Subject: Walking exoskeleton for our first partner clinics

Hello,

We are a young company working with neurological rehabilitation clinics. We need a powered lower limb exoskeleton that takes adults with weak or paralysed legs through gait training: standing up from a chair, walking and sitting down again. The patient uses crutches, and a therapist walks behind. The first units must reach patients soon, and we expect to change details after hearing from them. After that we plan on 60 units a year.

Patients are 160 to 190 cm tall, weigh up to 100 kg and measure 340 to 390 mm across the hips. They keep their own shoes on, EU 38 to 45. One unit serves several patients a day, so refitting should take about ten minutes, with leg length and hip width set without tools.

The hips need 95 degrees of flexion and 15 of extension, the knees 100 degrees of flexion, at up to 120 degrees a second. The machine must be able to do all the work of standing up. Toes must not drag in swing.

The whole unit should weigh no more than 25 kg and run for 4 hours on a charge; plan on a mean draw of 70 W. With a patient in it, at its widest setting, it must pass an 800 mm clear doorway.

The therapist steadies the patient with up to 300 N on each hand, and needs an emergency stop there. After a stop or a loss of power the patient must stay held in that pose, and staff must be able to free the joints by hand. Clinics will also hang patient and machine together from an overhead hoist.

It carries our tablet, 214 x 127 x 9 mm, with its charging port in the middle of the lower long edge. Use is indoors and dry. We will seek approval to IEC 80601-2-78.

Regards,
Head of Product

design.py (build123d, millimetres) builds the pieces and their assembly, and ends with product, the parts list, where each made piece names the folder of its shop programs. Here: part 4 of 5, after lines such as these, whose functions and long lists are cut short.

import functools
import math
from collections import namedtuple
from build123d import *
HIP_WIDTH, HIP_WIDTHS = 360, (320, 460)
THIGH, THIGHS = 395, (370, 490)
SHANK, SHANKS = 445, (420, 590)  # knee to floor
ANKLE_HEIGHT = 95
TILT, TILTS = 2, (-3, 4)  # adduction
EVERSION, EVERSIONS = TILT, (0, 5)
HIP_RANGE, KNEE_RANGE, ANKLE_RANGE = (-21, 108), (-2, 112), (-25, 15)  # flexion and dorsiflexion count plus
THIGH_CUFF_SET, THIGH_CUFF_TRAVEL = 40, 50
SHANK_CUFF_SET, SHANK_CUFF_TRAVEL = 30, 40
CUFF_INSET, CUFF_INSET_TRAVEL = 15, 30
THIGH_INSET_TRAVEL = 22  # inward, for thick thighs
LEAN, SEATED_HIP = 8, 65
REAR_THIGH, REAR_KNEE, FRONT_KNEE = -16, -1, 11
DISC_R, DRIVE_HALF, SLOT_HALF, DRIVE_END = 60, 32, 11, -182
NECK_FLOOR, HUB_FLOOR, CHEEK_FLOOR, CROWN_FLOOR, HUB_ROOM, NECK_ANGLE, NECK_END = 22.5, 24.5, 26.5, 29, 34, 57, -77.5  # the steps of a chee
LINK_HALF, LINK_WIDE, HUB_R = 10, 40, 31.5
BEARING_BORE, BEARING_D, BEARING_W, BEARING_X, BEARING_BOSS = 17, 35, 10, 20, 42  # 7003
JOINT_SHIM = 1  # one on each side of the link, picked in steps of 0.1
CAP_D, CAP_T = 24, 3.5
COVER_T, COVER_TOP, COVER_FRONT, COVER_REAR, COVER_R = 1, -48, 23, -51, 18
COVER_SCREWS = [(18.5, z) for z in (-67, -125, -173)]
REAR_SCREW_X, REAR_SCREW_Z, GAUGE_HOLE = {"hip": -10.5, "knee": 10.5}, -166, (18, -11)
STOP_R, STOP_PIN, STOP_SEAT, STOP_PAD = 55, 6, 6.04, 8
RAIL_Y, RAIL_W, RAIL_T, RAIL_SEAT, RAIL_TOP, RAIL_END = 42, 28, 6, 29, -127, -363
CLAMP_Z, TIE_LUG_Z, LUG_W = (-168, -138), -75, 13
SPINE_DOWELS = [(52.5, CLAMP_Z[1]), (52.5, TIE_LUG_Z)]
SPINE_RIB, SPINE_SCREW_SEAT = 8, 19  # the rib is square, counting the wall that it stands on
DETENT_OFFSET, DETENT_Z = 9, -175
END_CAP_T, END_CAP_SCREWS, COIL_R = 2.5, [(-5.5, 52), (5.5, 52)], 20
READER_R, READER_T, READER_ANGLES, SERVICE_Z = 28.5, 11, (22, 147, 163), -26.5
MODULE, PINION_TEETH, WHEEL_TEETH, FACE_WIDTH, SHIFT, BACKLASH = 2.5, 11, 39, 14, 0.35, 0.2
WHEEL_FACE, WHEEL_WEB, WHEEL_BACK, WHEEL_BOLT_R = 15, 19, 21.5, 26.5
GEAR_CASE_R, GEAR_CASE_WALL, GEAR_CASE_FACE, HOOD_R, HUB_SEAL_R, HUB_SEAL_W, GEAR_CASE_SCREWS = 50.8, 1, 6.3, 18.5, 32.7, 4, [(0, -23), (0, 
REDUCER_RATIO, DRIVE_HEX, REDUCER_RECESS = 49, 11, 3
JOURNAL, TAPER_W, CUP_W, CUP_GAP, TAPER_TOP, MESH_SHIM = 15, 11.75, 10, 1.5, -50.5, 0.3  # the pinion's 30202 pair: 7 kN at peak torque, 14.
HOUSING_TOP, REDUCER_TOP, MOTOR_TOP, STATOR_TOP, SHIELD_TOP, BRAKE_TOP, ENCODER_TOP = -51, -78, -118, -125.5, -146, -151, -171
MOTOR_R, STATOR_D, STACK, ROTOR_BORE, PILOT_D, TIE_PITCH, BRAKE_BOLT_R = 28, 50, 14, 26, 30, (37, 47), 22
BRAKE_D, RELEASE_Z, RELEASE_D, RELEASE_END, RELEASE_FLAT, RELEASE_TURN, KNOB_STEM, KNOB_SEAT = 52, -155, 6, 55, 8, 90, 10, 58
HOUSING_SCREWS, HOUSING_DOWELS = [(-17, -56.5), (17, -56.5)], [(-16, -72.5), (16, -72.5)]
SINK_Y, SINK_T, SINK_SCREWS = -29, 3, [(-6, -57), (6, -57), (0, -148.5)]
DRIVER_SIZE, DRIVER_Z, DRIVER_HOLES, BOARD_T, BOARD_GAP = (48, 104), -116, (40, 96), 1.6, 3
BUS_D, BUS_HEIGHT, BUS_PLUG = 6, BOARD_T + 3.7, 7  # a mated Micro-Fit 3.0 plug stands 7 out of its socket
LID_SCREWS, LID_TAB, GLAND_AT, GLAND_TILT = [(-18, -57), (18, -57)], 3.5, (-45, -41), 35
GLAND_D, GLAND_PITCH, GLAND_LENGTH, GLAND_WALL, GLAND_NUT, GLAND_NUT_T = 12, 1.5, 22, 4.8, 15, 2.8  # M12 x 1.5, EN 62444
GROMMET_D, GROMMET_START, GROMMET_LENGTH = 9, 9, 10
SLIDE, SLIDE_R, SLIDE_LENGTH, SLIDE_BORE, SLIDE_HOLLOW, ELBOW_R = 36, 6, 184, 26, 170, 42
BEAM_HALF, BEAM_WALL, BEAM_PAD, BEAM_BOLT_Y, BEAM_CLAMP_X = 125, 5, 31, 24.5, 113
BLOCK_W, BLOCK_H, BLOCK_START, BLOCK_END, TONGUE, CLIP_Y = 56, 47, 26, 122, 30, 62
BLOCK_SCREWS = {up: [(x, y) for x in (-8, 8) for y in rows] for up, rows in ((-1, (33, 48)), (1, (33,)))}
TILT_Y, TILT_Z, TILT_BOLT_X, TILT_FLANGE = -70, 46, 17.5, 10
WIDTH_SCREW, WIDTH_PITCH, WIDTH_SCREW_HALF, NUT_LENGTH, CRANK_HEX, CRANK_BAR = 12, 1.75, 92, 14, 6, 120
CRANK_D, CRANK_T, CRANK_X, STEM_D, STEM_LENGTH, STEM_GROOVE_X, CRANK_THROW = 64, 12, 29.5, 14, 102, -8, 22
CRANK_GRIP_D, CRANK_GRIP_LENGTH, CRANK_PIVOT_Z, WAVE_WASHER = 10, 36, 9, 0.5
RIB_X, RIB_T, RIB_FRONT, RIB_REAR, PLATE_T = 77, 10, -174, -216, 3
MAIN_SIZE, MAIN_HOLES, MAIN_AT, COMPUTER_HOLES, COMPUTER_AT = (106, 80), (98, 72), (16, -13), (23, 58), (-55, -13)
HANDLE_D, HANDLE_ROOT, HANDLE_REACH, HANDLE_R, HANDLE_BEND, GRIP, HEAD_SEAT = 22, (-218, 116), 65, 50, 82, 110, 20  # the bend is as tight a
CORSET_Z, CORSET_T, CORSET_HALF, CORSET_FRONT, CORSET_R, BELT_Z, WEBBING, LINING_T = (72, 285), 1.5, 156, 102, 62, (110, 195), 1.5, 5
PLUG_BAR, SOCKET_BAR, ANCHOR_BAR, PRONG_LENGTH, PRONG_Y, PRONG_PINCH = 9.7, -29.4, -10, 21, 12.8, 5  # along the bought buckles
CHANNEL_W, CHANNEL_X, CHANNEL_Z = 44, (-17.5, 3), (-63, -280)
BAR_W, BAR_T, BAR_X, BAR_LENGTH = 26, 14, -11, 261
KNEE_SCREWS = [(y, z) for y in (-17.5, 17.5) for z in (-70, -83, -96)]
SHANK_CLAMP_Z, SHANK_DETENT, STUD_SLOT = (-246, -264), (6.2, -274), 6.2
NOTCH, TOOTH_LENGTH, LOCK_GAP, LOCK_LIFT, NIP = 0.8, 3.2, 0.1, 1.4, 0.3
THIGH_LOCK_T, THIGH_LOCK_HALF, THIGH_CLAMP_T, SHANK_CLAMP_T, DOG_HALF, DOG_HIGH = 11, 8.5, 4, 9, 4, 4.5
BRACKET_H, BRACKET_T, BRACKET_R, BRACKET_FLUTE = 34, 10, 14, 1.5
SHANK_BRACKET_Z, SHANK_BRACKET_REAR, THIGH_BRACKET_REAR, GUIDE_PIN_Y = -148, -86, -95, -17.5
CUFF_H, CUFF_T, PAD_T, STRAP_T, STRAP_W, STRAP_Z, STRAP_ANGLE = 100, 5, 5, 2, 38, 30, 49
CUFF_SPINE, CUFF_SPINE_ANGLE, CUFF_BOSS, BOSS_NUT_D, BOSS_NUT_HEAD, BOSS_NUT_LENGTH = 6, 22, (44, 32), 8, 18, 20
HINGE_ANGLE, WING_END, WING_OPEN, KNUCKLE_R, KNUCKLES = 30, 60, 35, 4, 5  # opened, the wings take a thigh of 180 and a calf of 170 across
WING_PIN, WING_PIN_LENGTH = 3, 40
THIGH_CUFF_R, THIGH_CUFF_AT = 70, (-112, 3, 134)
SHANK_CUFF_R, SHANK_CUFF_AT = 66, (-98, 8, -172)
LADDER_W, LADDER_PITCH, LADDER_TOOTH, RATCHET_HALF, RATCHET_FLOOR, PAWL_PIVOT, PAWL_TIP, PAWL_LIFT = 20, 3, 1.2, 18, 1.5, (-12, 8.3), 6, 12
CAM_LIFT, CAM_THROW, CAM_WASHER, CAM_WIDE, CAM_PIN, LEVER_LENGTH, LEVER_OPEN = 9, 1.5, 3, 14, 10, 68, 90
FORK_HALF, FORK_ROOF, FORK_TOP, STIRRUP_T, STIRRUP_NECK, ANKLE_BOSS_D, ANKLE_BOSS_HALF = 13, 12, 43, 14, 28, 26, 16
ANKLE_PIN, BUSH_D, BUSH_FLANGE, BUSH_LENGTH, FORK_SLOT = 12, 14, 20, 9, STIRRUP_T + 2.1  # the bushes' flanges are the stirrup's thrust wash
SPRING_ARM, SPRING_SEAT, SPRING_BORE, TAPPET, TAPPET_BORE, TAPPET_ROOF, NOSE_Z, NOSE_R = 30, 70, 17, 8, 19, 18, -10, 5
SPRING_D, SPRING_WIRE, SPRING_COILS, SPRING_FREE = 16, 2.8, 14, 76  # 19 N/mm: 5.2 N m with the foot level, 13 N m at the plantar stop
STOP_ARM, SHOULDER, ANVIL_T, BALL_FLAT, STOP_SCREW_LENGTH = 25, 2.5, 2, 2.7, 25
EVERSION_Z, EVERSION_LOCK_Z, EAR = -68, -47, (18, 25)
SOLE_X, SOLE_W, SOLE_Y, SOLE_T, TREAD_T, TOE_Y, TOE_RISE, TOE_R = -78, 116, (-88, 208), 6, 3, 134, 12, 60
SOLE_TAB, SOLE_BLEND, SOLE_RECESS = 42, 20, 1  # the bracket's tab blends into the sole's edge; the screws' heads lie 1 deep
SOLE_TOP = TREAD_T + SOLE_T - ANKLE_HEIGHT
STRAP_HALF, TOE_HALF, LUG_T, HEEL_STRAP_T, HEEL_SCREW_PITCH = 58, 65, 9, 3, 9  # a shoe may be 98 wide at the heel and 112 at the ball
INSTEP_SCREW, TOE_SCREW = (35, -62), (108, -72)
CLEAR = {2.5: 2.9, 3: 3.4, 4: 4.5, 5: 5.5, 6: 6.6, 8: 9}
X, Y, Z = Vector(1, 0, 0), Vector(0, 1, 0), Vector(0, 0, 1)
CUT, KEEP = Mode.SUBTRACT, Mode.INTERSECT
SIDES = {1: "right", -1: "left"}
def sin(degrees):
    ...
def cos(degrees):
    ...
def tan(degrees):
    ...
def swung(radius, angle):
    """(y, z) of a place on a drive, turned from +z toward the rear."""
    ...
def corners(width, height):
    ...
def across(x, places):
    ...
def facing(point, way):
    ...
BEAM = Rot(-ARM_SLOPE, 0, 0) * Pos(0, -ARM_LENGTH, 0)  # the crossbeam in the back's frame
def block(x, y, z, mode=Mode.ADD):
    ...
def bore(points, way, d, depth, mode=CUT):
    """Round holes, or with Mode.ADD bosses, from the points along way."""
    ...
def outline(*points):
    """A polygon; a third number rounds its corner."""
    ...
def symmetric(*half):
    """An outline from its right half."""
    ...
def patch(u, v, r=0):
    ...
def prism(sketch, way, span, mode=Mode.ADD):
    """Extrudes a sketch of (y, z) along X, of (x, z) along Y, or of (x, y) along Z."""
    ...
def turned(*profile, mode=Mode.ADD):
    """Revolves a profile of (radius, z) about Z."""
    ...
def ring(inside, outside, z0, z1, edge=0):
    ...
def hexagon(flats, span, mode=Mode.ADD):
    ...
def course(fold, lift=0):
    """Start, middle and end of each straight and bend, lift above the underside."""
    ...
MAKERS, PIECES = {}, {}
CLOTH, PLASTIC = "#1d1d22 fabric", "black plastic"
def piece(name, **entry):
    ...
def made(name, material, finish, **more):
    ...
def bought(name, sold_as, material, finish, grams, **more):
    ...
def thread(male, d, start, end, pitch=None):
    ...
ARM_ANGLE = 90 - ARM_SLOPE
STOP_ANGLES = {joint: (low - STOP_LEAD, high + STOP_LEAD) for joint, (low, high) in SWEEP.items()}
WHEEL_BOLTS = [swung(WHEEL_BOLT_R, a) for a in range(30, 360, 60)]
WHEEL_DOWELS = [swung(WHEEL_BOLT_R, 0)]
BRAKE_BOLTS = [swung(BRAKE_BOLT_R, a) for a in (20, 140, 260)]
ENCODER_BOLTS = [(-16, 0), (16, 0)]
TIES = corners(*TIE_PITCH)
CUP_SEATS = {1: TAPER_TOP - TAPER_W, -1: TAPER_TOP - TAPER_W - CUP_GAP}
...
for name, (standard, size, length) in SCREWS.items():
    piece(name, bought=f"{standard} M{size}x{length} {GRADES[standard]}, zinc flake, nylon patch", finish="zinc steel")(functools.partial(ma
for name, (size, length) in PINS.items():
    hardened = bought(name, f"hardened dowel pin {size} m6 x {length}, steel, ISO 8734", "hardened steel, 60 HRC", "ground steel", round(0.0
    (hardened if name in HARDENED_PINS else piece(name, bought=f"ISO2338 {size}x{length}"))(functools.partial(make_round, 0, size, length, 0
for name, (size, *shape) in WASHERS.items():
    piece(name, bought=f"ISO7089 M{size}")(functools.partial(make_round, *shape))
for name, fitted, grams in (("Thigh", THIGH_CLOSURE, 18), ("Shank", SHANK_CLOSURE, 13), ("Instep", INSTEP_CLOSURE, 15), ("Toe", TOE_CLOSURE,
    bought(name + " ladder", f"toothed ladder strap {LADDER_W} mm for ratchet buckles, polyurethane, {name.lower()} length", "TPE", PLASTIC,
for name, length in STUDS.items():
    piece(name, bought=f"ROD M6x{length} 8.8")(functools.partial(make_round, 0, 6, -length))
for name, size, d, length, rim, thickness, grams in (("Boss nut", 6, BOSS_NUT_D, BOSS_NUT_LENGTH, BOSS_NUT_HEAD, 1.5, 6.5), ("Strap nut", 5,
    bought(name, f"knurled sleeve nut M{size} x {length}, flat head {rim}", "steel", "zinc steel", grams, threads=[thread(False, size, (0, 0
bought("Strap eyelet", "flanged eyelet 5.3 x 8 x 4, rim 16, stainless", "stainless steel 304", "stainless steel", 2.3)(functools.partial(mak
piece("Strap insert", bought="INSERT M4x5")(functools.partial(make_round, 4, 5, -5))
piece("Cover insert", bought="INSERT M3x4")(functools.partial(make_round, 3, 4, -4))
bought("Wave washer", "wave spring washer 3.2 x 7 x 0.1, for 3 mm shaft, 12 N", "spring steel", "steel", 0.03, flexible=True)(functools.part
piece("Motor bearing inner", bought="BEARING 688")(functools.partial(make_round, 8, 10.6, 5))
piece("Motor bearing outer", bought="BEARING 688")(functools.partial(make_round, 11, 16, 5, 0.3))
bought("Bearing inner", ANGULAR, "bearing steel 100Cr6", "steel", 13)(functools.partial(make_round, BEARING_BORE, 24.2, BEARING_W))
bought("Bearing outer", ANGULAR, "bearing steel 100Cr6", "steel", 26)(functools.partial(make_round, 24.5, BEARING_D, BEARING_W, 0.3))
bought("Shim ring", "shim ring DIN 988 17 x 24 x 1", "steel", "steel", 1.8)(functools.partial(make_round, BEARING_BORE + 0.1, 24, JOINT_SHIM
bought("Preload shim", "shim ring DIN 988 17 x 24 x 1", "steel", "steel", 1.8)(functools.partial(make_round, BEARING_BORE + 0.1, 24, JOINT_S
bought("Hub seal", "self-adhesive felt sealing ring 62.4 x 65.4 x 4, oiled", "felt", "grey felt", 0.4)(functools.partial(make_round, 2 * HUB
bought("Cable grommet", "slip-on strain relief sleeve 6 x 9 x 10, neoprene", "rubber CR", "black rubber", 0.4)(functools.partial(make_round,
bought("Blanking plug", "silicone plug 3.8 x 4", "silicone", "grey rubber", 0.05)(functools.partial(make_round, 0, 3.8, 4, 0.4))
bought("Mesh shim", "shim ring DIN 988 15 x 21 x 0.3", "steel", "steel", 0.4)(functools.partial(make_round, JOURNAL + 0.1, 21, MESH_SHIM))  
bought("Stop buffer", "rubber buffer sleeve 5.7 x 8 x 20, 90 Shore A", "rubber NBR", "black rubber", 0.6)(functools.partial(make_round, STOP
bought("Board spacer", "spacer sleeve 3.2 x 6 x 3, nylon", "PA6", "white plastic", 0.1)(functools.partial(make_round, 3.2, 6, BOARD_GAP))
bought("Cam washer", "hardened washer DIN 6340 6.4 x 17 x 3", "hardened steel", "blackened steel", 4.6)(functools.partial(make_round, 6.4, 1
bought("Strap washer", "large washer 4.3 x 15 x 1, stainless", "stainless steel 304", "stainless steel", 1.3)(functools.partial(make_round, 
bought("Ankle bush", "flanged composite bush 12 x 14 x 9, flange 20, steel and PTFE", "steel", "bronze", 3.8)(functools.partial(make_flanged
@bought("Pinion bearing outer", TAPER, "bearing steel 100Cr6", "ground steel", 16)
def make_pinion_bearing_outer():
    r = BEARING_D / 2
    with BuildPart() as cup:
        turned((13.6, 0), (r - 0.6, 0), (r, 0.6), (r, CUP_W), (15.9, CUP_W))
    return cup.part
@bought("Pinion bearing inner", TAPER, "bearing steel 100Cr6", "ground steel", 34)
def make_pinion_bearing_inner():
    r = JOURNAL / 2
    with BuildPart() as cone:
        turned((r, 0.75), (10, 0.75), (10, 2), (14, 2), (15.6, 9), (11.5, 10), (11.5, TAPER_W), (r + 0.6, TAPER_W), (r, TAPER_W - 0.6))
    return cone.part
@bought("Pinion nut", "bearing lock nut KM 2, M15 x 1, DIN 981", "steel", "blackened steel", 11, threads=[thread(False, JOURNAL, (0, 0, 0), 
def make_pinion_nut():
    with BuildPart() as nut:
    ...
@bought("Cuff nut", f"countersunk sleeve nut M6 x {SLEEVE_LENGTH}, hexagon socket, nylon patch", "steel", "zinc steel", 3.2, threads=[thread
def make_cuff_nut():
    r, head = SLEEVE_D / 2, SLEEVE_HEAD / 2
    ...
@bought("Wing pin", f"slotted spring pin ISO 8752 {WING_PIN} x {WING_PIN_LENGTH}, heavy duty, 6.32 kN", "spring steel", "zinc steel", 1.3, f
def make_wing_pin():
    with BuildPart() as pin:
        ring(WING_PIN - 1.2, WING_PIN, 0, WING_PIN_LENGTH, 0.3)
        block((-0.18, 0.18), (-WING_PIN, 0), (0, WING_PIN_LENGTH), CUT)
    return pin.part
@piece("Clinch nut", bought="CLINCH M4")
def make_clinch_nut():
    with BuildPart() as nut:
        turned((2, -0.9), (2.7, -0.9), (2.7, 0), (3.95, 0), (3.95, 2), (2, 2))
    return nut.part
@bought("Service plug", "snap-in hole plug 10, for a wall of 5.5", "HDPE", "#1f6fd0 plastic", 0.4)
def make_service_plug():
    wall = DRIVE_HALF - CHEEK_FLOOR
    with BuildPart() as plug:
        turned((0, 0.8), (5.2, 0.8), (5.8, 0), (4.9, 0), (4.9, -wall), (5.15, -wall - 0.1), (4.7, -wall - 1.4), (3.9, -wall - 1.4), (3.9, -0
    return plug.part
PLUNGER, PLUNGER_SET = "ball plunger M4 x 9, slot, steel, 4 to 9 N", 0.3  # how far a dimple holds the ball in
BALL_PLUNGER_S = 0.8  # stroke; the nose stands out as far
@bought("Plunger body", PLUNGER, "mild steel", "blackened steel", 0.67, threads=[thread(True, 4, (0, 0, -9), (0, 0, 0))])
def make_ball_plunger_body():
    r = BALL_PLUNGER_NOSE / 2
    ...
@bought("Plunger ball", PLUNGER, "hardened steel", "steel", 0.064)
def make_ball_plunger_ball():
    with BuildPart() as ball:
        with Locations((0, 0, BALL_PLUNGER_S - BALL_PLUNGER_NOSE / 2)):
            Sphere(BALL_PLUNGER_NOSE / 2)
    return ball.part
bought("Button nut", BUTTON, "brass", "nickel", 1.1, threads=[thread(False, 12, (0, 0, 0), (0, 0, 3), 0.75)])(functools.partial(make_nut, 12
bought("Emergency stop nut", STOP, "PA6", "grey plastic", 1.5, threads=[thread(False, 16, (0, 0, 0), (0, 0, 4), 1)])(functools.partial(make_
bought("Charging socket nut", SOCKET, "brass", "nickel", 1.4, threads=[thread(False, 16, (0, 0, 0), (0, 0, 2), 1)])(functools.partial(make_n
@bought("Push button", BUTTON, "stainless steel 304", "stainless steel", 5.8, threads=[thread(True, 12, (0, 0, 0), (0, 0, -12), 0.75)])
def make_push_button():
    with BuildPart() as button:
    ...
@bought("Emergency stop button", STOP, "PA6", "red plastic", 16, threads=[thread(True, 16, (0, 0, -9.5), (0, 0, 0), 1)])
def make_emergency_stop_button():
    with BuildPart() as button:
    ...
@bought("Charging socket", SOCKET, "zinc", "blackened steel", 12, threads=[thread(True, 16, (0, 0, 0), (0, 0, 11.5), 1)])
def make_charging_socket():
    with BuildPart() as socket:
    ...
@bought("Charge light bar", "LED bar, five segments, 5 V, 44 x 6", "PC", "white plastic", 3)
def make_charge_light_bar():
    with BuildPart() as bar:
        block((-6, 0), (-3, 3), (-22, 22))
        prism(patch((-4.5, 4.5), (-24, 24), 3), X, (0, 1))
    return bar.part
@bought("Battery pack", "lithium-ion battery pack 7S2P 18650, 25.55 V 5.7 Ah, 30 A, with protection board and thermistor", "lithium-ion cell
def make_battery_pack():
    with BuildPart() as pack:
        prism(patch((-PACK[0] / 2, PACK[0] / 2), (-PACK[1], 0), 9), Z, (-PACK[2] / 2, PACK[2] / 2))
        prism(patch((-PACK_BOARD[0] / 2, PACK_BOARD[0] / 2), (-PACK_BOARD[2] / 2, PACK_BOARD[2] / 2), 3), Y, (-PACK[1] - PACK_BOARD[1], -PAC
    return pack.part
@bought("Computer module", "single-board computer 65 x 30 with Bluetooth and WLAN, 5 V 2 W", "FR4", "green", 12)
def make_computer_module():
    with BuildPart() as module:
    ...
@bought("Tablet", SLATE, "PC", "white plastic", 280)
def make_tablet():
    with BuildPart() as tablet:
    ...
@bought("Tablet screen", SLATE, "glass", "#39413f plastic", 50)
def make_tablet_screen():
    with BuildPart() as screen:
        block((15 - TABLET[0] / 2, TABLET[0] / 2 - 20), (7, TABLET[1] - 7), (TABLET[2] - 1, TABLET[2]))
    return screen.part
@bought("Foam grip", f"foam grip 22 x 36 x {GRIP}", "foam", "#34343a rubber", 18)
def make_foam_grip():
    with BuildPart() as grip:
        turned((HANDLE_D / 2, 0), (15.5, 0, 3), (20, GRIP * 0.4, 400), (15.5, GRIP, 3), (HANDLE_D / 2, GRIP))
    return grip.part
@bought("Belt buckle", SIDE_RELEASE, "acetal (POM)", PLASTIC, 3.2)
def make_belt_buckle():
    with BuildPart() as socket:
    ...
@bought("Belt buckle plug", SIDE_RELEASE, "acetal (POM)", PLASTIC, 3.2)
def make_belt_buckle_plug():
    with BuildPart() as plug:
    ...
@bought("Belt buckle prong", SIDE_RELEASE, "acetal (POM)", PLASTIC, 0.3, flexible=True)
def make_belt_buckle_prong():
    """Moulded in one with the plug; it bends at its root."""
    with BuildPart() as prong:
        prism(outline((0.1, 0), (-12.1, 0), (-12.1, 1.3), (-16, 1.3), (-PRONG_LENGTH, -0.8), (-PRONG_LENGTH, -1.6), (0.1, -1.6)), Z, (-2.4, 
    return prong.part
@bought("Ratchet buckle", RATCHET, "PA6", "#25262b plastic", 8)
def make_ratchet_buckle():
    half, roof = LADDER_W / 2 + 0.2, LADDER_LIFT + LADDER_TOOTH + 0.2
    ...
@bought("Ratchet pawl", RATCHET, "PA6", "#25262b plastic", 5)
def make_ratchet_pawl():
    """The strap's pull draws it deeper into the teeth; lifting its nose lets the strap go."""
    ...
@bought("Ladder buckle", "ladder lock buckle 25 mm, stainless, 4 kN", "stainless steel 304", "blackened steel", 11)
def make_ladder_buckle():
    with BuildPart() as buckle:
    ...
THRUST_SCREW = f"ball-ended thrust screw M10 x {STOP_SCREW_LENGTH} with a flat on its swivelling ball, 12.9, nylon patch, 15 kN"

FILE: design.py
@bought("Ankle stop screw", THRUST_SCREW, "hardened steel", "blackened steel", 10, threads=[thread(True, 10, (0, 0, 0), (0, 0, STOP_SCREW_LENGTH - 1))])
def make_ankle_stop_screw():
    top = STOP_SCREW_LENGTH - 1
    with BuildPart() as screw:
        ring(0, 10, -1, top, 0.9)
        Sphere(3.5, mode=CUT)
        hexagon(5, (top - 4, top), CUT)
    return screw.part


@bought("Ankle stop ball", THRUST_SCREW, "hardened steel", "steel", 1.3)
def make_ankle_stop_ball():
    with BuildPart() as ball:
        Sphere(3.5)
        block((-4, 4), (-4, 4), (-4, -BALL_FLAT), CUT)
    return ball.part


@bought("Ankle anvil", "hardened rest button 10 x 2, shank 4 n6 x 4", "hardened steel, 60 HRC", "ground steel", 1.6)
def make_ankle_anvil():
    with BuildPart() as button:
        turned((0, 0), (5, 0), (5, -ANVIL_T), (2, -ANVIL_T), (2, -ANVIL_T - 3.6), (1.6, -ANVIL_T - 4), (0, -ANVIL_T - 4))
    return button.part


@piece("Cable gland", bought="GLAND M12", finish=PLASTIC)
def make_cable_gland():
    r = GLAND_D / 2
    with BuildPart() as gland:
        turned((0, -8), (r, -8), (r, 5.5), (8.35, 5.5), (8.35, 16), (r, GLAND_LENGTH), (0, GLAND_LENGTH))
        hexagon(15, (0, 3.5))
        bore([(0, 0, -8)], Z, BUS_D, GLAND_LENGTH + 8)
    return gland.part


bought("Gland nut", "lock nut M12 x 1.5 for a cable gland", "brass", "nickel", 2, threads=[thread(False, GLAND_D, (0, 0, 0), (0, 0, GLAND_NUT_T), GLAND_PITCH)])(functools.partial(make_nut, GLAND_D, GLAND_NUT, GLAND_NUT_T))


@bought("Cable clip", "nylon cable saddle for 6 mm cable, one M3 screw", "PA6", PLASTIC, 0.6)
def make_cable_clip():
    with BuildPart() as clip:
        prism(outline((4, 0), (4, 1.2), (-3.5, 1.2), (-3.5, 10.5, 4), (-12.5, 10.5, 4), (-12.5, 0)), Y, (-4, 4))
        bore([(-8, -4, 6)], Y, 6, 8)
        bore([(0, 0, 0)], Z, CLEAR[3], 2)
    return clip.part


LATCH = "lifting belt buckle 48 mm with push release, 15 kN"


@bought("Lifting buckle tongue", LATCH, "steel", "chrome", 25)
def make_lifting_buckle_tongue():
    with BuildPart() as tongue:
        prism(symmetric((25.5, 2, 2), (25.5, -10, 3), (12, -16), (12, -30)), Y, (-1.5, 1.5))
        block((-21, 21), (-2, 2), (-6, 2), CUT)
        prism(patch((-20, 20), (-30, -10), 3), Y, (-4, 4))
        bore([(-22, 0, 0)], X, 2 * LOOP_BAR - 0.02, 44, Mode.ADD)
    return tongue.part


@bought("Lifting buckle", LATCH, "steel and PA6", "#33363a plastic", 70)
def make_lifting_buckle():
    with BuildPart() as buckle:
        prism(outline((-21, -30, 3), (21, -30, 3), (25, -100, 8), (-25, -100, 8)), Y, (-11, 11))
        fillet(buckle.edges().filter_by(Plane.XZ), 2.5)
        block((-13, 13), (-11, -9), (-94, -87), CUT)
    return buckle.part


@bought("Lifting buckle release", LATCH, "PA6", "#9a2434 plastic", 2)
def make_lifting_buckle_release():
    with BuildPart() as release:
        block((-13, 13), (-11.5, -9), (-94, -87))
    return release.part


# ================================================================ The stance
KNEE_TO_ANKLE = SHANK - ANKLE_HEIGHT
LEG_X = HIP_WIDTH / 2 + DRIVE_HALF


def front_thigh():
    drop = THIGH * cos(REAR_THIGH) + KNEE_TO_ANKLE * cos(REAR_THIGH - REAR_KNEE)
    along, off = THIGH + KNEE_TO_ANKLE * cos(FRONT_KNEE), KNEE_TO_ANKLE * sin(FRONT_KNEE)
    return math.degrees(math.atan2(off, along) + math.acos(drop / math.hypot(along, off)))


THIGH_ANGLE, KNEE_ANGLE = {1: front_thigh(), -1: REAR_THIGH}, {1: FRONT_KNEE, -1: REAR_KNEE}
HIP_ANGLE = {s: THIGH_ANGLE[s] + LEAN for s in SIDES}
ANKLE_ANGLE = {s: KNEE_ANGLE[s] - THIGH_ANGLE[s] for s in SIDES}


def nose_height(dorsiflexion):
    return NOSE_Z * cos(dorsiflexion) - SPRING_ARM * sin(dorsiflexion) + NOSE_R


def spring_length(side):
    return SPRING_SEAT - nose_height(ANKLE_ANGLE[side]) - TAPPET


@made("Ankle tappet", "acetal (POM)", PLASTIC)
def make_ankle_tappet():
    """Keeps the spring's foot square while the stirrup rocks"""
    with BuildPart() as tappet:
        ring(0, TAPPET_BORE - 0.2, 0, TAPPET, 0.5)
        ring(0, SPRING_D - 2 * SPRING_WIRE - 0.4, 0, TAPPET + 6, 0.5)
    return tappet.part


@made("Right ankle spring", "spring steel", "steel")
def make_right_ankle_spring():
    return make_round(SPRING_D - 2 * SPRING_WIRE, SPRING_D, spring_length(1))


@made("Left ankle spring", "spring steel", "steel")
def make_left_ankle_spring():
    return make_round(SPRING_D - 2 * SPRING_WIRE, SPRING_D, spring_length(-1))


def leg_frames(back, s):
    hip = back * Pos(s * LEG_X, 0, TILT_Z) * Rot(0, s * TILT, 0) * Pos(0, 0, -TILT_Z)
    thigh = hip * Rot(HIP_ANGLE[s], 0, 0)
    knee = thigh * Pos(0, 0, -THIGH)
    shank = knee * Rot(-KNEE_ANGLE[s], 0, 0)
    ankle = shank * Pos(s * BAR_X, 0, -KNEE_TO_ANKLE)
    stirrup = ankle * Rot(ANKLE_ANGLE[s], 0, 0)
    return hip, thigh, knee, shank, ankle, stirrup, stirrup * Pos(0, 0, EVERSION_Z) * Rot(0, -s * EVERSION, 0) * Pos(0, 0, -EVERSION_Z)


HIP_HEIGHT = -(leg_frames(Rot(-LEAN, 0, 0), 1)[-1] * Pos(SOLE_X, 0, -ANKLE_HEIGHT)).position.Z
BACK = Pos(0, 0, HIP_HEIGHT) * Rot(-LEAN, 0, 0)


# ================================================================ Assembly
PLACES = {name: [] for name in PIECES}
BODIES, JOINS, JOINTS, STOPS, COUPLES, FOLLOWERS, SPRINGS, SLINGS, BENDS, DRIVES, CABLES, ORDER = {"pelvis": []}, [], [], [], [], [], [], [], [], [], [], []
HERE = Location()


class Bench:
    """Puts copies in place in one frame and on one body, and keeps the order in which they go in."""

    def __init__(self, frame, body, steps):
        self.frame, self.body, self.steps = frame, body, steps

    def at(self, place=HERE, body=None):
        return Bench(self.frame * place, body or self.body, self.steps)

    def aside(self, place=HERE, body=None):
        return Bench(self.frame * place, body or self.body, [])

    def point(self, *p):
        return [round(v, 4) for v in (self.frame * Pos(*p)).position]

    def way(self, v):
        return [round(c, 6) for c in ((self.frame * Pos(v)).position - self.frame.position).normalized()]

    def copy(self, name, place=HERE, body=None):
        PLACES[name].append(self.frame * place)
        BODIES.setdefault(body or self.body, []).append(f"{name}-{len(PLACES[name])}")
        return f"{name}-{len(PLACES[name])}"

    def step(self, copies, way, travel=60):
        self.steps.append({"put": copies, "from": self.way(way), "travel": travel} if way else {"put": copies, "in_place": "threaded"})
        return copies

    def put(self, name, way, place=HERE, travel=60, body=None, **joins):
        return self.several(name, way, [place], travel, body, **joins)[0]

    def several(self, name, way, places, travel=60, body=None, **joins):
        copies = self.step([self.copy(name, place, body) for place in places], way, travel)
        JOINS.extend([copy, other, how] for copy in copies for how, other in joins.items())
        return copies

    def fasten(self, name, way, points, **joins):
        """Screws, pins and washers, which come in along their own z."""
        return self.several(name, way, [facing(p, way) for p in points], SCREWS.get(name, PINS.get(name, (15,)))[-1] + 3, **joins)

    def round_corner(self, name, place, moves, **joins):
        """Puts in a copy that has no straight way; the moves lead from its place outward."""
        copy = self.copy(name, place)
        self.steps.append({"put": [copy], "path": [[round(c * move.length, 4) for c in self.way(move)] for move in moves]})
        JOINS.extend([copy, other, how] for how, other in joins.items())

    def bring(self, name, other, way, travel=100):
        self.steps.append({"group": name, "steps": other.steps})
        self.step(["@" + name], way, travel)

    def joint(self, name, kind, moves, axis, at=(0, 0, 0), **more):
        JOINTS.append({"name": name, "type": kind, "on": self.body, "moves": moves, "at": self.point(*at), "axis": self.way(axis), **more})

    def bearing(self, kind, place, way, seat, shaft_body):
        outer, inner = self.step([self.copy(kind + " outer", place), self.copy(kind + " inner", place, shaft_body)], way, 30)
        JOINS.append([outer, seat, "press"])
        return inner

    def via(self, point, way):
        return [self.body, self.point(*point), self.way(Vector(way))]


def about(limits, now):
    return [round(limits[0] - now, 3), round(limits[1] - now, 3)]


def cable(d, *through):
    CABLES.append({"d": d, "finish": "black rubber", "through": list(through)})

def cam_lever(bench, name, seat, way, handle, lock=None, stud="Short stud"):
    """A lever on its washer, seated on a face that looks toward way; its pin moves with the body lock. Gives what opens it, and the pair that presses."""
    b = bench.at(Plane(Vector(seat), handle, way).location * Pos(0, 0, CAM_WASHER + CAM_LIFT), lock)
    unit = b.aside()
    lever = unit.put("Cam lever", Z, body=name)
    unit.put("Cam pin", Y, Rot(90, 0, 0), 20)
    if stud:
        unit.put(stud, -Z, Pos(0, 0, 3), 20)
    washer = unit.put("Cam washer", -Z, Pos(0, 0, -CAM_WASHER - CAM_LIFT), STUDS.get(stud, 20), bench.body)
    b.bring(name, unit, Z, STUDS.get(stud, 20))
    b.joint(name, "hinge", name, -Y, range=[0, LEVER_OPEN], holds_by=[washer, lever])
    return {name: LEVER_OPEN}, [washer, lever]


def ratchet(b, name, kind, fitted, screw, ladder_body, strap_body=None):
    """A strap with its ratchet, and the ladder that runs through it. Gives what parts them."""
    over = b.at(Rot(0, 180, 0), ladder_body)
    top = b.at(Plane((0, fitted.top + STRAP_T, 0), X, Y).location, name)
    strap = b.put(kind + " strap", None, body=strap_body)
    base, pawl = top.step([top.copy("Ratchet buckle"), top.copy("Ratchet pawl", body=name + " pawl")], Z, 20)
    ladder = over.put(kind + " ladder", None)
    b.put(kind + (" strap pad" if kind in ("Thigh", "Shank") else " pad"), None, body=ladder_body, glue=ladder)
    for end in (b, over):
        seat = end.at(fitted.screw * Pos(0, 0, STRAP_T * (2 if fitted.eyelet else 1)))
        seat.fasten("Strap eyelet" if fitted.eyelet else "Strap washer", Z, [(0, 0, 0)])
        seat.fasten(screw, Z, [(0, 0, 1)])
    lifted, travel = {name + " pawl": PAWL_LIFT}, fitted.tongue + RATCHET_HALF + 1
    top.at(body=ladder_body).joint(name, "slide", name, X, (0, 0, LADDER_LIFT), range=[0, travel], after=lifted, holds_by=[pawl, ladder], comes_out=True)
    top.joint(name + " pawl", "hinge", name + " pawl", -Y, (PAWL_PIVOT[0], 0, PAWL_PIVOT[1]), range=[0, PAWL_LIFT], holds_by="hand")
    JOINS.append([base, strap, "sew"])
    SLINGS.append([strap, b.body, name])
    return lifted | {name: travel}


def side_release(b, name, place, sewn, drawn, reach):
    """A buckle whose socket is sewn into one strap; the other is threaded through its plug. Each strap is (piece, place, what it is sewn to)."""
    seat = b.at(place)
    roots = {f"{name} {side} prong": seat.at(Pos(0, s * PRONG_Y, 4) * Rot(90 - 90 * s, 0, 0)) for s, side in SIDES.items()}
    socket, _, *prongs = seat.step([seat.copy("Belt buckle", body=name), seat.copy("Belt buckle plug"), *[root.copy("Belt buckle prong", body=body) for body, root in roots.items()]], Z, 20)
    fixed, _ = (b.put(strap, None, at, sew=cloth) for strap, at, cloth in (sewn, drawn))
    JOINS.append([socket, fixed, "sew"])
    SLINGS.append([fixed, b.body, name])
    for (body, root), prong in zip(roots.items(), prongs):
        root.joint(body, "hinge", body, Z, (0.1, -1.6, 0), range=[0, PRONG_PINCH], flexes=prong)
    seat.joint(name, "slide", name, -X, (-6, 0, 4), range=[0, reach], after=dict.fromkeys(roots, PRONG_PINCH), holds_by=[prongs[0], socket], comes_out=True)


def ladder_lock(b, fold):
    """The buckle that is sewn into the end of a strap."""
    start, _, end = course(fold, WEBBING)[-5]
    return b.at(Plane(end, end - start, (end - start).cross(Z)).location * Pos(-ANCHOR_BAR, 0, 0)).put("Ladder buckle", Z, travel=10)


def detent(bench, name, seat, way):
    body, ball = bench.step([bench.copy("Plunger body", facing(seat, way)), bench.copy("Plunger ball", facing(seat, way) * Pos(0, 0, -PLUNGER_SET), name)], way, 15)
    bench.joint(name, "slide", name, -way, seat, range=about((0, BALL_PLUNGER_S), PLUNGER_SET))
    return ball


def motor_stack(bench, name, spin):
    """Pinion, reducer, motor, brake, encoder and driver on the pinion housing."""
    pinion_body, rotor_body, turn = name + " pinion", name + " rotor", Rot(0, 0, spin)
    b = bench.aside()
    housing = b.put("Pinion housing", Z)
    seats = {side: facing((0, 0, z), side * Z) for side, z in CUP_SEATS.items()}  # back to back, packed with grease
    for side, seat in seats.items():  # taper bearings come apart: cups and cones are pressed singly, and no force goes through the rollers
        b.put("Pinion bearing outer", side * Z, seat, 30, press=housing)
    head = b.aside(body=pinion_body)
    pinion = head.put("Bevel pinion", -Z, turn)  # it stands on its toe, on the anvil, for both cones
    head.put("Mesh shim", -Z, Pos(0, 0, TAPER_TOP))
    head.put("Pinion bearing inner", -Z, seats[1], press=pinion)  # all journals are k5, and are drawn and ground at their nominal size
    b.bring(pinion_body, head, Z)
    b.put("Pinion bearing inner", -Z, seats[-1], body=pinion_body, press=pinion)
    b.put("Pinion nut", -Z, facing((0, 0, LOCKNUT_SEAT), -Z), body=pinion_body)  # sets a light preload, and is locked with thread compound
    case, carrier, sun = b.step([b.copy("Reducer case"), b.copy("Reducer carrier", turn, pinion_body), b.copy("Reducer sun", HERE, rotor_body)], -Z)
    JOINS.append([carrier, pinion, "glue"])  # retaining compound; the hexagon carries the torque
    unit = b.aside()  # the motor is built aside, where a sleeve backs its front inner ring, and the anvil then reaches the shaft's nose
    motor = unit.put("Motor housing", -Z)
    front = unit.bearing("Motor bearing", Pos(0, 0, MOTOR_TOP - 5), -Z, motor, rotor_body)
    stator = unit.step([unit.copy("Motor stator"), unit.copy("Motor windings"), unit.copy("Motor windings", Pos(0, 0, -STACK - 4))], -Z)[0]
    JOINS.append([stator, motor, "glue"])
    rotor = b.aside(body=rotor_body)
    shaft = rotor.put("Rotor shaft", Z)
    magnets = rotor.put("Motor rotor", Z, glue=shaft)
    unit.bring(rotor_body, rotor, -Z)
    end = b.aside()
    rear = end.bearing("Motor bearing", Pos(0, 0, SHIELD_TOP - 3.5), Z, end.put("Motor shield", Z), rotor_body)
    unit.bring(name + " shield", end, -Z)
    b.bring(name + " motor", unit, -Z)
    b.fasten("Tie screw", -Z, [(x, y, BRAKE_TOP) for x, y in TIES])
    release = b.at(RELEASE_SEAT, name + " brake release")
    brake, disc, spindle = b.step([b.copy("Brake body"), b.copy("Brake disc", HERE, rotor_body), release.copy("Brake release")], -Z)
    b.joint(release.body, "hinge", release.body, Y, (0, BRAKE_D / 2 - 3, RELEASE_Z), range=[0, RELEASE_TURN], holds_by=[spindle, brake])
    b.fasten("Brake screw", -Z, [(x, y, ENCODER_TOP) for x, y in BRAKE_BOLTS])
    code = b.step([b.copy("Motor encoder"), b.copy("Motor encoder disc", HERE, rotor_body)], -Z)[1]
    b.fasten("Button head screw M3", -Z, [(x, y, ENCODER_TOP - 2) for x, y in ENCODER_BOLTS])
    JOINS.extend([other, shaft, "press"] for other in (front, rear))
    JOINS.extend([other, shaft, "glue"] for other in (sun, disc, code))  # retaining compound; the flats carry the torque
    sink = b.put("Heat sink plate", -Y)
    b.fasten("Countersunk screw M3", -Y, [(x, SINK_Y - SINK_T, z) for x, z in SINK_SCREWS])
    board = b.at(DRIVER_SEAT)
    board.put("Thermal pad", Z, Pos(0, -12, 0), glue=sink)  # self-adhesive
    board.fasten("Board spacer", Z, [(x, y, -BOARD_GAP) for x, y in corners(*DRIVER_HOLES)])
    board.put("Driver board", Z)
    board.fasten("Cap screw M3", Z, [(x, y, BOARD_T) for x, y in corners(*DRIVER_HOLES)])
    b.joint(pinion_body, "hinge", pinion_body, Z, (0, 0, HOUSING_TOP - BEARING_W))
    b.joint(rotor_body, "hinge", rotor_body, Z, (0, 0, STATOR_TOP))
    COUPLES.append({"follows": rotor_body, "drive": pinion_body, "ratio": REDUCER_RATIO, "between": [sun, carrier], "unit": True})
    DRIVES.append({"joint": name, "by": [stator, magnets], "rated": 62, "peak": 170, "speed": 150, "brake": True})  # 0.42 and 1.15 N m x 174 x 0.85, 4,350 rpm; the reducer's 50 N m sets the peak
    return b, pinion


DRIVER_SEAT = Pos(0, SINK_Y - SINK_T - BOARD_GAP, DRIVER_Z) * Rot(90, 0, 0)
RELEASE_SEAT = Plane((0, 0, RELEASE_Z), Z, Y).location


def drive(b, name, joint, wheel_side, angle, link_name, link_place, link_body):
    """A whole drive round its link, which stands at angle; the wheel lies toward the wearer."""
    w, title = wheel_side, joint.capitalize()
    cheeks = {1: title + " cheek A", -1: title + " cheek B"}
    outer = b.put(cheeks[-w], w * X)
    rings = [b.bearing("Bearing", facing((-w * BEARING_X, 0, 0), -w * X), w * X, outer, link_body)]
    b.put("Joint encoder reader", w * X, Pos(w * (READER_T / 2 - HUB_FLOOR), 0, 0))
    reader_screws = [swung(READER_R, a) for a in READER_ANGLES[: 3 if joint == "hip" else 2]]
    b.fasten("Reader screw", -w * X, across(-w * DRIVE_HALF, reader_screws))
    b.fasten("Dowel", w * X, across(-w * (NECK_FLOOR + 5), HOUSING_DOWELS), press=outer)
    stops = [swung(STOP_R, a) for a in STOP_ANGLES[joint]]
    for pin, place in zip(b.fasten("Stop pin", w * X, across(-w * 20, stops), glue=outer), stops):  # retaining compound
        b.put("Stop buffer", w * X, facing((-w * LINK_HALF, *place), w * X), press=pin)
    bar = b.put(title + " spine", w * X)
    b.fasten("Spine dowel", w * X, across(-w * (SLOT_HALF + 4), SPINE_DOWELS), press=bar)
    stack, pinion = motor_stack(b, name, 90 - 90 * w + w * angle * WHEEL_TEETH / PINION_TEETH)
    case = stack.put("Gear case", Z, Rot(0, 0, 90 + 90 * w), 25)
    stack.several("Cap screw M3", Z, [Pos(x, y, HOUSING_TOP + 3) for x, y in GEAR_CASE_SCREWS], 25)
    stack.put("Hub seal", w * X, facing((w * GEAR_CASE_FACE, 0, 0), w * X), 30, glue=case)
    out = stack.at(Rot(angle, 0, 0), link_body)
    link = out.put(link_name, -w * X, link_place)
    shaft = out.put("Joint shaft", w * X, Rot(0, 90, 0))
    out.fasten("Dowel", w * X, across(w * (WHEEL_WEB - 10), WHEEL_DOWELS), press=link)
    wheel = out.put("Bevel wheel", w * X, Rot(0, 0, 90 - 90 * w) * Rot(0, -90, 0))
    out.fasten("Wheel screw", w * X, across(w * WHEEL_WEB, WHEEL_BOLTS))
    out.fasten("Shim ring", w * X, [(w * WHEEL_WEB, 0, 0)])
    out.put("Joint encoder ring", -w * X, facing((0, 0, 0), -w * X))
    # The stack between the inner rings is measured, and shimmed 0.3 longer than the cheeks' shoulders allow: the cheeks spring by as much, preload the bearings with 750 N, and so share the wheel's thrust
    out.fasten("Preload shim", -w * X, [(w * (JOINT_SHIM - BEARING_X), 0, 0)])
    b.bring(name + " gearing", stack, w * X)
    lid = b.aside()
    inner = lid.put(cheeks[w], X)
    rings.append(lid.bearing("Bearing", facing((w * BEARING_X, 0, 0), w * X), -w * X, inner, link_body))
    lid.fasten("Dowel", -w * X, across(w * (NECK_FLOOR + 5), HOUSING_DOWELS), press=inner)
    lid.fasten("Blanking plug", w * X, across(w * (HUB_FLOOR + 1), reader_screws), press=inner)
    b.bring(name + " inner cheek", lid, w * X)
    JOINS.extend([other, shaft, "press"] for other in rings)  # the pivot caps clamp the inner rings
    for side, plate in ((w, inner), (-w, outer)):
        b.fasten("Housing screw", side * X, across(side * (DRIVE_HALF - COVER_T), HOUSING_SCREWS))
        cap = b.at(facing((side * (BEARING_X + BEARING_W), 0, 0), side * X), link_body)
        cap.put("Pivot cap", Z)
        if joint == "knee" or side == w:
            cap.fasten("Countersunk screw M5", Z, [(0, 0, CAP_T)])
        if joint == "knee":
            b.fasten("Spine screw", side * X, [(side * SPINE_SCREW_SEAT, RAIL_Y, TIE_LUG_Z)])
            b.fasten("Service plug", side * X, [(side * DRIVE_HALF, 0, SERVICE_Z)], snap=plate)
    release = b.at(RELEASE_SEAT, name + " brake release")
    release.put("Release knob", Z, travel=25)
    release.fasten("Cap screw M3", Z, [(0, 0, KNOB_SEAT)])
    roof = b.aside()
    roof.put(title + " board lid", Z)
    if joint == "hip":
        roof.round_corner("Gland nut", GLAND_SEAT * Pos(0, 0, -GLAND_WALL - GLAND_NUT_T), [Plane(GLAND_SEAT).z_dir * -7, Z * -20])
        roof.at(GLAND_SEAT).put("Cable gland", Z, travel=12)
    b.bring(name + " board lid", roof, -Y, 40)
    b.fasten("Cover screw", -Y, [(x, SINK_Y - SINK_T - LID_TAB, z) for x, z in LID_SCREWS])
    end = b.aside()
    shell = end.put("End cap", -Z)
    end.fasten("Cover insert", -Y, [(REAR_SCREW_X[joint], COVER_REAR + COVER_T, REAR_SCREW_Z)], press=shell)  # all brass inserts are pressed in hot
    end.round_corner("Cable grommet", TUNNEL * Pos(0, 0, GROMMET_START), [Plane(TUNNEL).z_dir * -(GROMMET_LENGTH + 0.5), Z * 30], press=shell)
    b.bring(name + " end cap", end, -Z, 60)
    b.fasten("Countersunk screw M3", -Z, [(x, y, DRIVE_END - END_CAP_T) for x, y in END_CAP_SCREWS])
    b.put(title + " cover", -Y, travel=90)
    b.fasten("Cover screw", -Y, [(REAR_SCREW_X[joint], COVER_REAR, REAR_SCREW_Z)])
    for side in SIDES:
        b.fasten("Cover screw", side * X, across(side * DRIVE_HALF, COVER_SCREWS))
    COUPLES.insert(0, {"follows": name + " pinion", "drive": name, "ratio": (-w if joint == "hip" else w) * WHEEL_TEETH / PINION_TEETH, "between": [pinion, wheel]})
    drive_leads(b, w)
    return link


def cuff(b, kind, radius, fitted, back, level, s, room):
    """A shell with two hinged wings and two ratchet straps. room is the setting that leaves the outer wing its whole swing."""
    shell = b.put(kind + " cuff", Z)
    b.several("Boss nut", Y, [facing((side * CUFF_BOLT, back + BOSS_NUT_LENGTH + 0.5, level), Y) for side in SIDES], 35, press=shell)
    outer, inner = (b.at(Rot(0, 90 - 90 * x, 0), f"{b.body} {name} wing") for x, name in ((s, "outer"), (-s, "inner")))
    for side in (outer, inner):
        wing, hinge = side.put(kind + " wing", X.rotate(Axis.Z, HINGE_ANGLE), travel=20), side.at(hinge_place(radius), b.body)
        for z in SIDES:
            side.at(round_cuff(radius + 1 - CUFF_T, STRAP_ANGLE, z * STRAP_Z)).fasten("Strap nut", -Z, [(0, 0, 0)], press=wing)
            hinge.put("Wing pin", z * Z, facing((0, 0, z * (CUFF_H / 2 - WING_PIN_LENGTH) / 2), z * Z), CUFF_H / 2, press=shell)
        for turn, under, body in ((0, shell, b.body), (HINGE_ANGLE, wing, side.body)):
            side.put(kind + " pad", Y, Rot(0, 0, turn), 30, body, glue=under)  # all pads and the lining hold by hook-and-loop tape and come off for washing
    parted = dict(room)
    for z, name in ((-STRAP_Z, "lower"), (STRAP_Z, "upper")):
        parted |= ratchet(outer.at(Pos(0, 0, s * z)), f"{b.body} {name} ratchet", kind, fitted, "Eyelet screw", inner.body, b.body)
    for side in (outer, inner):
        side.at(hinge_place(radius), b.body).joint(side.body, "hinge", side.body, -Z, range=[0, WING_OPEN], after=parted, holds_by="hand")


def foot(b, s):
    """Sole, bracket, lugs and straps. Gives the bracket."""
    flip, sole = Rot(0, 0, 90 - 90 * s), b.at(Pos(s * SOLE_X, 0, 0))
    plate = sole.put(SIDES[s].capitalize() + " sole plate", Z)
    bracket = b.put("Foot bracket", Z, flip)
    sole.put("Heel lug", Z, Pos(-s * LUG_X, 0, 0))
    sole.several("Toe lug", Z, [Pos(side * TOE_LUG_X, TOE_SCREW[0], 0) for side in SIDES])
    sole.fasten("Countersunk screw M5", -Z, [(s * x, y, SOLE_TOP - SOLE_T + SOLE_RECESS) for x, y in SOLE_SCREWS])
    sole.put("Foot tread", -Z, glue=plate)
    heel = sole.at(Pos(0, -INSTEP_SCREW[0], INSTEP_SCREW[1]) * Rot(0, 0, 180))
    heel.put("Heel strap", Y)
    for side in SIDES:
        heel.fasten("Foot strap screw", side * X, [(side * (STRAP_HALF + HEEL_STRAP_T), 0, -drop) for drop in (0, HEEL_SCREW_PITCH)])
    for kind, fitted, at, angle in (("Instep", INSTEP_CLOSURE, INSTEP_SCREW, 62), ("Toe", TOE_CLOSURE, TOE_SCREW, 76)):
        ratchet(sole.at(Pos(0, *at) * Rot(angle, 90 - 90 * s, 0)), f"{SIDES[s]} {kind.lower()} ratchet", kind, fitted, "Foot strap screw", b.body)
    return bracket


def leg(s, arm):
    side, title = SIDES[s], SIDES[s].capitalize()
    hip, thigh, knee, shank, ankle, stirrup, sole = (Bench(frame, f"{side} {body}", ORDER) for frame, body in zip(leg_frames(BACK, s), ("hip link", "thigh", "lower thigh", "shank", "lower shank", "stirrup", "foot")))
    flip, tumble, out = Rot(0, 0, 90 - 90 * s), Rot(0, 90 - 90 * s, 0), s * X
    raised = {side + " hip": round(SEATED_HIP - HIP_ANGLE[s], 3)}  # a leg is set with its foot off the floor

    # The hip drive is bolted to its arm at the tilt that is wanted
    unit = thigh.aside()
    link = drive(unit, side + " hip", "hip", -s, ARM_ANGLE - HIP_ANGLE[s], title + " hip link", HERE, hip.body)
    tilt = Bench(BACK * Pos(s * LEG_X, TILT_Y, TILT_Z), side + " slide", ORDER)
    tilt.fasten("Tilt pin", Y, [(0, -10, 0)], press=arm)
    tilt.bring(side + " hip drive", unit, Y)
    bolts = tilt.at(Rot(0, s * TILT, 0), hip.body)
    bolts.several("Washer M8", -Y, [facing((x * TILT_BOLT_X, -TILT_FLANGE, 0), -Y) for x in SIDES], 45)
    bolts.fasten("Tilt bolt", -Y, [(x * TILT_BOLT_X, -TILT_FLANGE - 1.6, 0) for x in SIDES])
    under = Bench(BACK * BEAM * Pos(s * LEG_X, CLIP_Y, -BLOCK_H / 2) * Rot(180, 0, 90 - 90 * s), tilt.body, ORDER)
    under.put("Cable clip", Z, travel=15)
    under.fasten("Button head screw M3", Z, [(0, 0, 1.2)])
    tilt.joint(side + " hip tilt", "hinge", hip.body, s * Y, range=about(TILTS, TILT), after=raised, holds_by=[arm, link])  # tilt, eversion, cuff inset and back height need a hexagon key here
    hip.joint(side + " hip", "hinge", thigh.body, X, range=about(HIP_RANGE, HIP_ANGLE[s]))

    # Two rails carry the knee drive
    unit = knee.aside(Rot(0, 180, 0))
    drive(unit, side + " knee", "knee", s, KNEE_ANGLE[s], "Knee link", Rot(0, 180, 0) * flip, shank.body)
    ball = detent(unit, side + " thigh detent", (-s * RAIL_SEAT, RAIL_Y + DETENT_OFFSET, DETENT_Z), -out)
    rails = {}
    for x in (s, -s):
        rails[x] = thigh.put("Thigh rail", x * X, Pos(0, RAIL_Y, 0) * Rot(0, 0, 90 - 90 * x), 20)
        thigh.fasten("Rail screw", x * X, [(x * (RAIL_FACE - 3), RAIL_Y, z) for z in CLAMP_Z])
        if x == s:
            knee.bring(side + " knee drive", unit, -out, 20)
    FOLLOWERS.append({"joint": side + " thigh detent", "between": [ball, rails[s]], "toward": -1})
    carrier = knee.aside(body=side + " thigh cuff")
    cuff(carrier.at(Pos(s * THIGH_CUFF_AT[0], *THIGH_CUFF_AT[1:])), "Thigh", THIGH_CUFF_R, THIGH_CLOSURE, THIGH_BRACKET_REAR + BRACKET_T - THIGH_CUFF_AT[1], -CLAMP_Z[0] - THIGH_CUFF_AT[2], s,
         {side + " thigh cuff inset": THIGH_INSET_TRAVEL})
    arm_bench, lock, inward = knee.at(body=side + " thigh bracket"), knee.at(body=side + " thigh lock"), Pos(0, RAIL_Y, 0) * Rot(0, 0, 90 + 90 * s)
    bracket = arm_bench.put("Thigh bracket", -out, Pos(0, 0, -CLAMP_Z[0]) * tumble, 15)
    clamp, teeth = knee.put("Thigh clamp", -out, inward, 20), lock.put("Thigh lock", -out, inward, 20)
    upper = cam_lever(knee, side + " thigh cuff lever", (s * RAIL_FACE, RAIL_Y, -CLAMP_Z[0]), out, Z, stud="Thigh cuff stud")[0]
    lower, cam = cam_lever(knee, side + " thigh lever", (s * RAIL_FACE, RAIL_Y, -CLAMP_Z[1]), out, -Z, lock.body, stud=None)
    knee.fasten("Cuff nut", -out, [(-s * (RAIL_FACE + BRACKET_T + THIGH_CLAMP_T), RAIL_Y, -CLAMP_Z[0])])  # a key in this nut, or in the head of a length lock's stud, sets the lever's grip
    lock.fasten("Thigh stud", -out, [(-s * (RAIL_FACE + THIGH_LOCK_T - 6), RAIL_Y, -CLAMP_Z[1])])
    knee.bring(carrier.body, carrier, Y, 30)
    BENDS.append([f"{name}-{len(PLACES[name])}" for name in ("Thigh ladder", "Release knob")])  # with the cuff set right back, the upper strap's loose tongue lies on the knob
    screws = knee.at(body=carrier.body).fasten("Cuff screw", -Y, [(s * THIGH_CUFF_AT[0] + x * CUFF_BOLT, THIGH_BRACKET_REAR, -CLAMP_Z[0]) for x in SIDES])
    thigh.joint(side + " thigh length", "slide", knee.body, -Z, (0, RAIL_Y, -THIGH - CLAMP_Z[0]), range=about(THIGHS, THIGH), after=raised | upper | lower | {lock.body: LOCK_LIFT}, holds_by=[rails[-s], teeth])
    knee.joint(lock.body, "slide", lock.body, -out, (0, RAIL_Y, -CLAMP_Z[1]), range=[0, LOCK_LIFT], after=lower, holds_by=cam)
    knee.joint(side + " thigh cuff depth", "slide", arm_bench.body, -Y, (-s * RAIL_FACE, RAIL_Y, -CLAMP_Z[0]), range=about((0, THIGH_CUFF_TRAVEL), THIGH_CUFF_SET), after=upper, holds_by=[clamp, bracket])
    arm_bench.joint(side + " thigh cuff inset", "slide", carrier.body, -out, (s * THIGH_CUFF_AT[0], THIGH_BRACKET_REAR, -CLAMP_Z[0]), range=[0, THIGH_INSET_TRAVEL], holds_by=[screws[0], bracket])
    knee.joint(side + " knee", "hinge", shank.body, -X, range=about(KNEE_RANGE, KNEE_ANGLE[s]))

    # The shank's bar, with ankle and foot, is clamped into its channel
    channel = shank.put("Shank channel", -out, flip, 30)
    shank.fasten("Shank screw", out, across(s * LINK_HALF, KNEE_SCREWS))
    ball = detent(shank.at(flip), side + " shank detent", (BAR_X + BAR_T / 2, *SHANK_DETENT), -X)
    lower_leg = ankle.aside()
    bar = lower_leg.put("Shank bar", Z)
    for x in SIDES:  # drawn into the fork from its slot, with a bolt
        lower_leg.round_corner("Ankle bush", facing((x * FORK_SLOT / 2, 0, 0), -x * X), [X * -x * BUSH_LENGTH, Z * -30], press=bar)
    low = SPRING_SEAT - spring_length(s)
    spring = lower_leg.put(title + " ankle spring", -Z, Pos(0, -SPRING_ARM, low), 90, side + " ankle tappet")
    tappet = lower_leg.put("Ankle tappet", -Z, Pos(0, -SPRING_ARM, low - TAPPET), body=side + " ankle tappet")
    shoe = sole.aside()
    foot_bracket = foot(shoe, s)
    pivot = Bench(stirrup.frame, stirrup.body, shoe.steps)
    blade = pivot.put("Ankle stirrup", Z)
    anvil = pivot.put("Ankle anvil", Z, Pos(0, STOP_ARM + 1, SHOULDER), 15, press=blade)
    shoe.fasten("Eversion pin", -Y, [(0, EAR[1], EVERSION_Z)], press=foot_bracket)
    for y in SIDES:
        pivot.fasten("Washer M6", y * Y, [(0, y * EAR[1], EVERSION_LOCK_Z)])
        pivot.fasten("Clamp screw", y * Y, [(0, y * (EAR[1] + 1.6), EVERSION_LOCK_Z)])
    lower_leg.bring(side + " foot", shoe, -Z, 50)
    lower_leg.fasten("Ankle pin", out, [(-s * ANKLE_BOSS_HALF, 0, 0)], body=stirrup.body, press=blade)
    tip = Pos(0, STOP_ARM, (SHOULDER + BALL_FLAT) / cos(ANKLE_RANGE[1]) + STOP_ARM * tan(ANKLE_RANGE[1]))
    stop = lower_leg.step([lower_leg.copy("Ankle stop screw", tip), lower_leg.copy("Ankle stop ball", tip * Rot(ANKLE_RANGE[1], 0, 0))], Z, 30)[1]
    shank.bring(side + " lower leg", lower_leg, -out, 20)
    FOLLOWERS.append({"joint": side + " shank detent", "between": [ball, bar], "toward": -1})
    lock, inside = shank.at(body=side + " shank lock"), BAR_X - BAR_T / 2
    teeth = lock.put("Shank clamp", -out, Pos(s * inside, 0, SHANK_LOCK_Z) * Rot(0, 0, 90 + 90 * s), 20)
    (upper, cam), (lower, _) = (cam_lever(shank, f"{side} {name} shank lever", (s * CHANNEL_X[1], 0, z), out, -Y, lock.body, stud=None) for name, z in zip(("upper", "lower"), SHANK_CLAMP_Z))
    lock.fasten("Shank stud", -out, [(s * (inside - SHANK_CLAMP_T), 0, z) for z in SHANK_CLAMP_Z])
    shank.joint(lock.body, "slide", lock.body, -out, (0, 0, SHANK_LOCK_Z), range=[0, LOCK_LIFT], after=upper | lower, holds_by=cam)
    shank.joint(side + " shank length", "slide", ankle.body, -Z, (s * BAR_X, 0, SHANK_CLAMP_Z[0]), range=about(SHANKS, SHANK), after=raised | upper | lower | {lock.body: LOCK_LIFT}, holds_by=[teeth, bar])
    ankle.joint(side + " ankle tappet", "slide", side + " ankle tappet", Z, (0, -SPRING_ARM, low), range=about([nose_height(a) for a in ANKLE_RANGE[::-1]], low - TAPPET))
    FOLLOWERS.append({"joint": side + " ankle tappet", "between": [tappet, blade], "toward": -1})
    ankle.joint(side + " ankle", "hinge", stirrup.body, X, range=about(ANKLE_RANGE, ANKLE_ANGLE[s]), after=raised, holds_by=[tappet, blade])
    stirrup.joint(side + " eversion", "hinge", sole.body, -s * Y, (0, 0, EVERSION_Z), range=about(EVERSIONS, EVERSION), after=raised, holds_by=[blade, foot_bracket])
    SPRINGS.append({"copy": spring, "from": [ankle.body, ankle.point(0, -SPRING_ARM, SPRING_SEAT)], "to": [side + " ankle tappet", ankle.point(0, -SPRING_ARM, low)]})
    STOPS.extend({"joint": side + " ankle", "at": end, "between": pair} for end, pair in zip(about(ANKLE_RANGE, ANKLE_ANGLE[s]), ([blade, bar], [anvil, stop])))

    # The shank's cuff slides on a bracket that slides on the channel
    shank.fasten("Guide pin", out, [(s * (CHANNEL_X[1] - 7), GUIDE_PIN_Y, SHANK_BRACKET_Z)], press=channel)
    arm_bench = shank.at(body=side + " shank bracket")
    bracket = arm_bench.put("Shank bracket", out, Pos(0, 0, SHANK_BRACKET_Z) * tumble, 20)
    opened = cam_lever(shank, side + " shank cuff lever", (s * (CHANNEL_X[1] + BRACKET_T - BRACKET_FLUTE), 0, SHANK_BRACKET_Z), out, -Y)[0]
    carrier = shank.aside(Pos(s * SHANK_CUFF_AT[0], *SHANK_CUFF_AT[1:]), side + " shank cuff")
    cuff(carrier, "Shank", SHANK_CUFF_R, SHANK_CLOSURE, SHANK_BRACKET_REAR + BRACKET_T - SHANK_CUFF_AT[1], SHANK_BRACKET_Z - SHANK_CUFF_AT[2], s, {})
    shank.bring(carrier.body, carrier, Y, 30)
    screws = shank.at(body=carrier.body).fasten("Cuff screw", -Y, [(s * SHANK_CUFF_AT[0] + x * CUFF_BOLT, SHANK_BRACKET_REAR + 4, SHANK_BRACKET_Z) for x in SIDES])
    shank.joint(side + " shank cuff depth", "slide", arm_bench.body, -Y, (s * CHANNEL_X[1], 0, SHANK_BRACKET_Z), range=about((0, SHANK_CUFF_TRAVEL), SHANK_CUFF_SET), after=opened, holds_by=[channel, bracket])
    arm_bench.joint(side + " shank cuff inset", "slide", carrier.body, -out, (s * SHANK_CUFF_AT[0], SHANK_BRACKET_REAR, SHANK_BRACKET_Z), range=about((0, CUFF_INSET_TRAVEL), CUFF_INSET), holds_by=[screws[0], bracket])
    leg_cables(s, thigh, knee.at(Rot(0, 180, 0)))
    return hip


def frame():
    """Ribs, crossbeam, width screw, slides and hip arms. Gives the arms."""
    back = Bench(BACK, "pelvis", ORDER)
    beam = back.at(BEAM)
    channel = beam.put("Crossbeam", Z)
    beam.put("Screw bearing", Z)
    beam.fasten("Fork screw", -Z, [(0, y, -BEAM_SKIN) for y in (-11, 11)])
    spindle = beam.aside(body="width screw")
    screw = spindle.put("Width screw", X, Rot(0, 90, 0))
    bar = spindle.put("Crank bar", -X, Pos(9 - WIDTH_SCREW_HALF, 0, 0) * Rot(0, -90, 0), glue=screw)
    slides, arms, turns = {}, {}, [v / 2 * 360 / WIDTH_PITCH for v in about(HIP_WIDTHS, HIP_WIDTH)]
    for s, side in SIDES.items():
        b = spindle.at(Pos(s * LEG_X, 0, 0), side + " slide")
        nut = b.put(side.capitalize() + " width nut", s * X, Plane((-s * SLIDE_LENGTH, 0, 0), -Z, s * X).location, 190)
        if s > 0:  # the nut meets this washer at the greatest width
            stop = spindle.fasten("Strap washer", X, [(WIDTH_SCREW_HALF, 0, 0)])[0]
            spindle.fasten("Strap screw", X, [(WIDTH_SCREW_HALF + 1, 0, 0)])
            STOPS.append({"joint": "width screw", "at": turns[1], "between": [nut, stop]})
        slides[s] = b.put(side.capitalize() + " slide", s * X, travel=220)
        b.fasten("Set screw", -Z, [(s * (NUT_LENGTH / 2 - SLIDE_LENGTH), 0, -17.5)])
        COUPLES.append({"follows": side + " hip width", "drive": "width screw", "ratio": WIDTH_PITCH / 360, "between": [nut, screw], "left": s > 0})
    beam.bring("slides", spindle, Z)
    cap = beam.put("Crossbeam cap", Z)
    beam.fasten("Clamp screw", Z, [(x, y, BEAM_SKIN) for x, y in BEAM_CLAMPS if y > 0])
    back.several("Back rib", -BEAM_UP, [Pos(s * RIB_X, 0, 0) for s in SIDES], 15)
    beam.fasten("Beam screw", Z, [(x, y, BEAM_SKIN) for x, y in BEAM_BOLTS])
    opened = {}
    for s, side in SIDES.items():
        opened |= cam_lever(beam, side + " width lever", (s * BEAM_CLAMP_X, -BEAM_BOLT_Y, BEAM_SKIN), Z, s * X + 0.3 * Y)[0]
        b = beam.at(Pos(s * LEG_X, 0, 0), side + " slide")
        arms[s] = b.put("Hip arm", Y)
        for up, places in BLOCK_SCREWS.items():
            b.fasten("Arm screw", up * Z, [(x, y, up * BLOCK_H / 2) for x, y in places])
        beam.joint(side + " hip width", "slide", b.body, s * X, range=[v / 2 for v in about(HIP_WIDTHS, HIP_WIDTH)], holds_by=[cap, slides[s]])
    beam.joint("width screw", "hinge", "width screw", X, range=turns, after=opened)

    elbow = beam.at(Pos(-LEG_X, 0, 0), "left slide")
    crank = elbow.aside(Pos(-CRANK_X, 0, 0) * Rot(0, -90, 0), "width crank")
    stem = crank.put("Crank stem", Z)
    disc = crank.put("Crank disc", Z, press=stem)
    pivot = crank.at(Pos(CRANK_THROW, 0, CRANK_PIVOT_Z))
    washer = pivot.put("Wave washer", Z, facing((0, CRANK_GRIP_D / 2 + WAVE_WASHER, 0), -Y))
    handle = pivot.put("Crank handle", Z, Rot(0, -90, 0), body="crank handle")
    pivot.fasten("Crank pin", Y, [(0, -20, 0)], press=disc)
    pivot.joint("crank handle", "hinge", "crank handle", Y, range=[0, 90], holds_by=[washer, handle])
    elbow.bring("width crank", crank, -X, 120)
    elbow.fasten("Crank set screw", -Z, [(-STEM_GROOVE_X, 0, -17.7)])
    elbow.joint("width crank", "hinge", "width crank", X)
    COUPLES.append({"follows": "width crank", "drive": "width screw", "ratio": 1, "between": [stem, bar]})
    return arms


MAIN_SEAT = Pos(MAIN_AT[0], RIB_FRONT - BOARD_GAP, MAIN_AT[1]) * Rot(90, 0, 0)


def grip_frame(s):
    """At the foot of a handle's grip, with z along it."""
    return Pos(s * (RIB_X + RIB_T / 2 + GRIP_START.X), HANDLE_ROOT[0], HANDLE_ROOT[1] + GRIP_START.Z) * Rot(0, s * (90 - HANDLE_BEND), 0)


def push_button(b, wall):
    b.put("Push button", Z, travel=30)
    b.put("Button nut", -Z, Pos(0, 0, -wall - 3), 22)
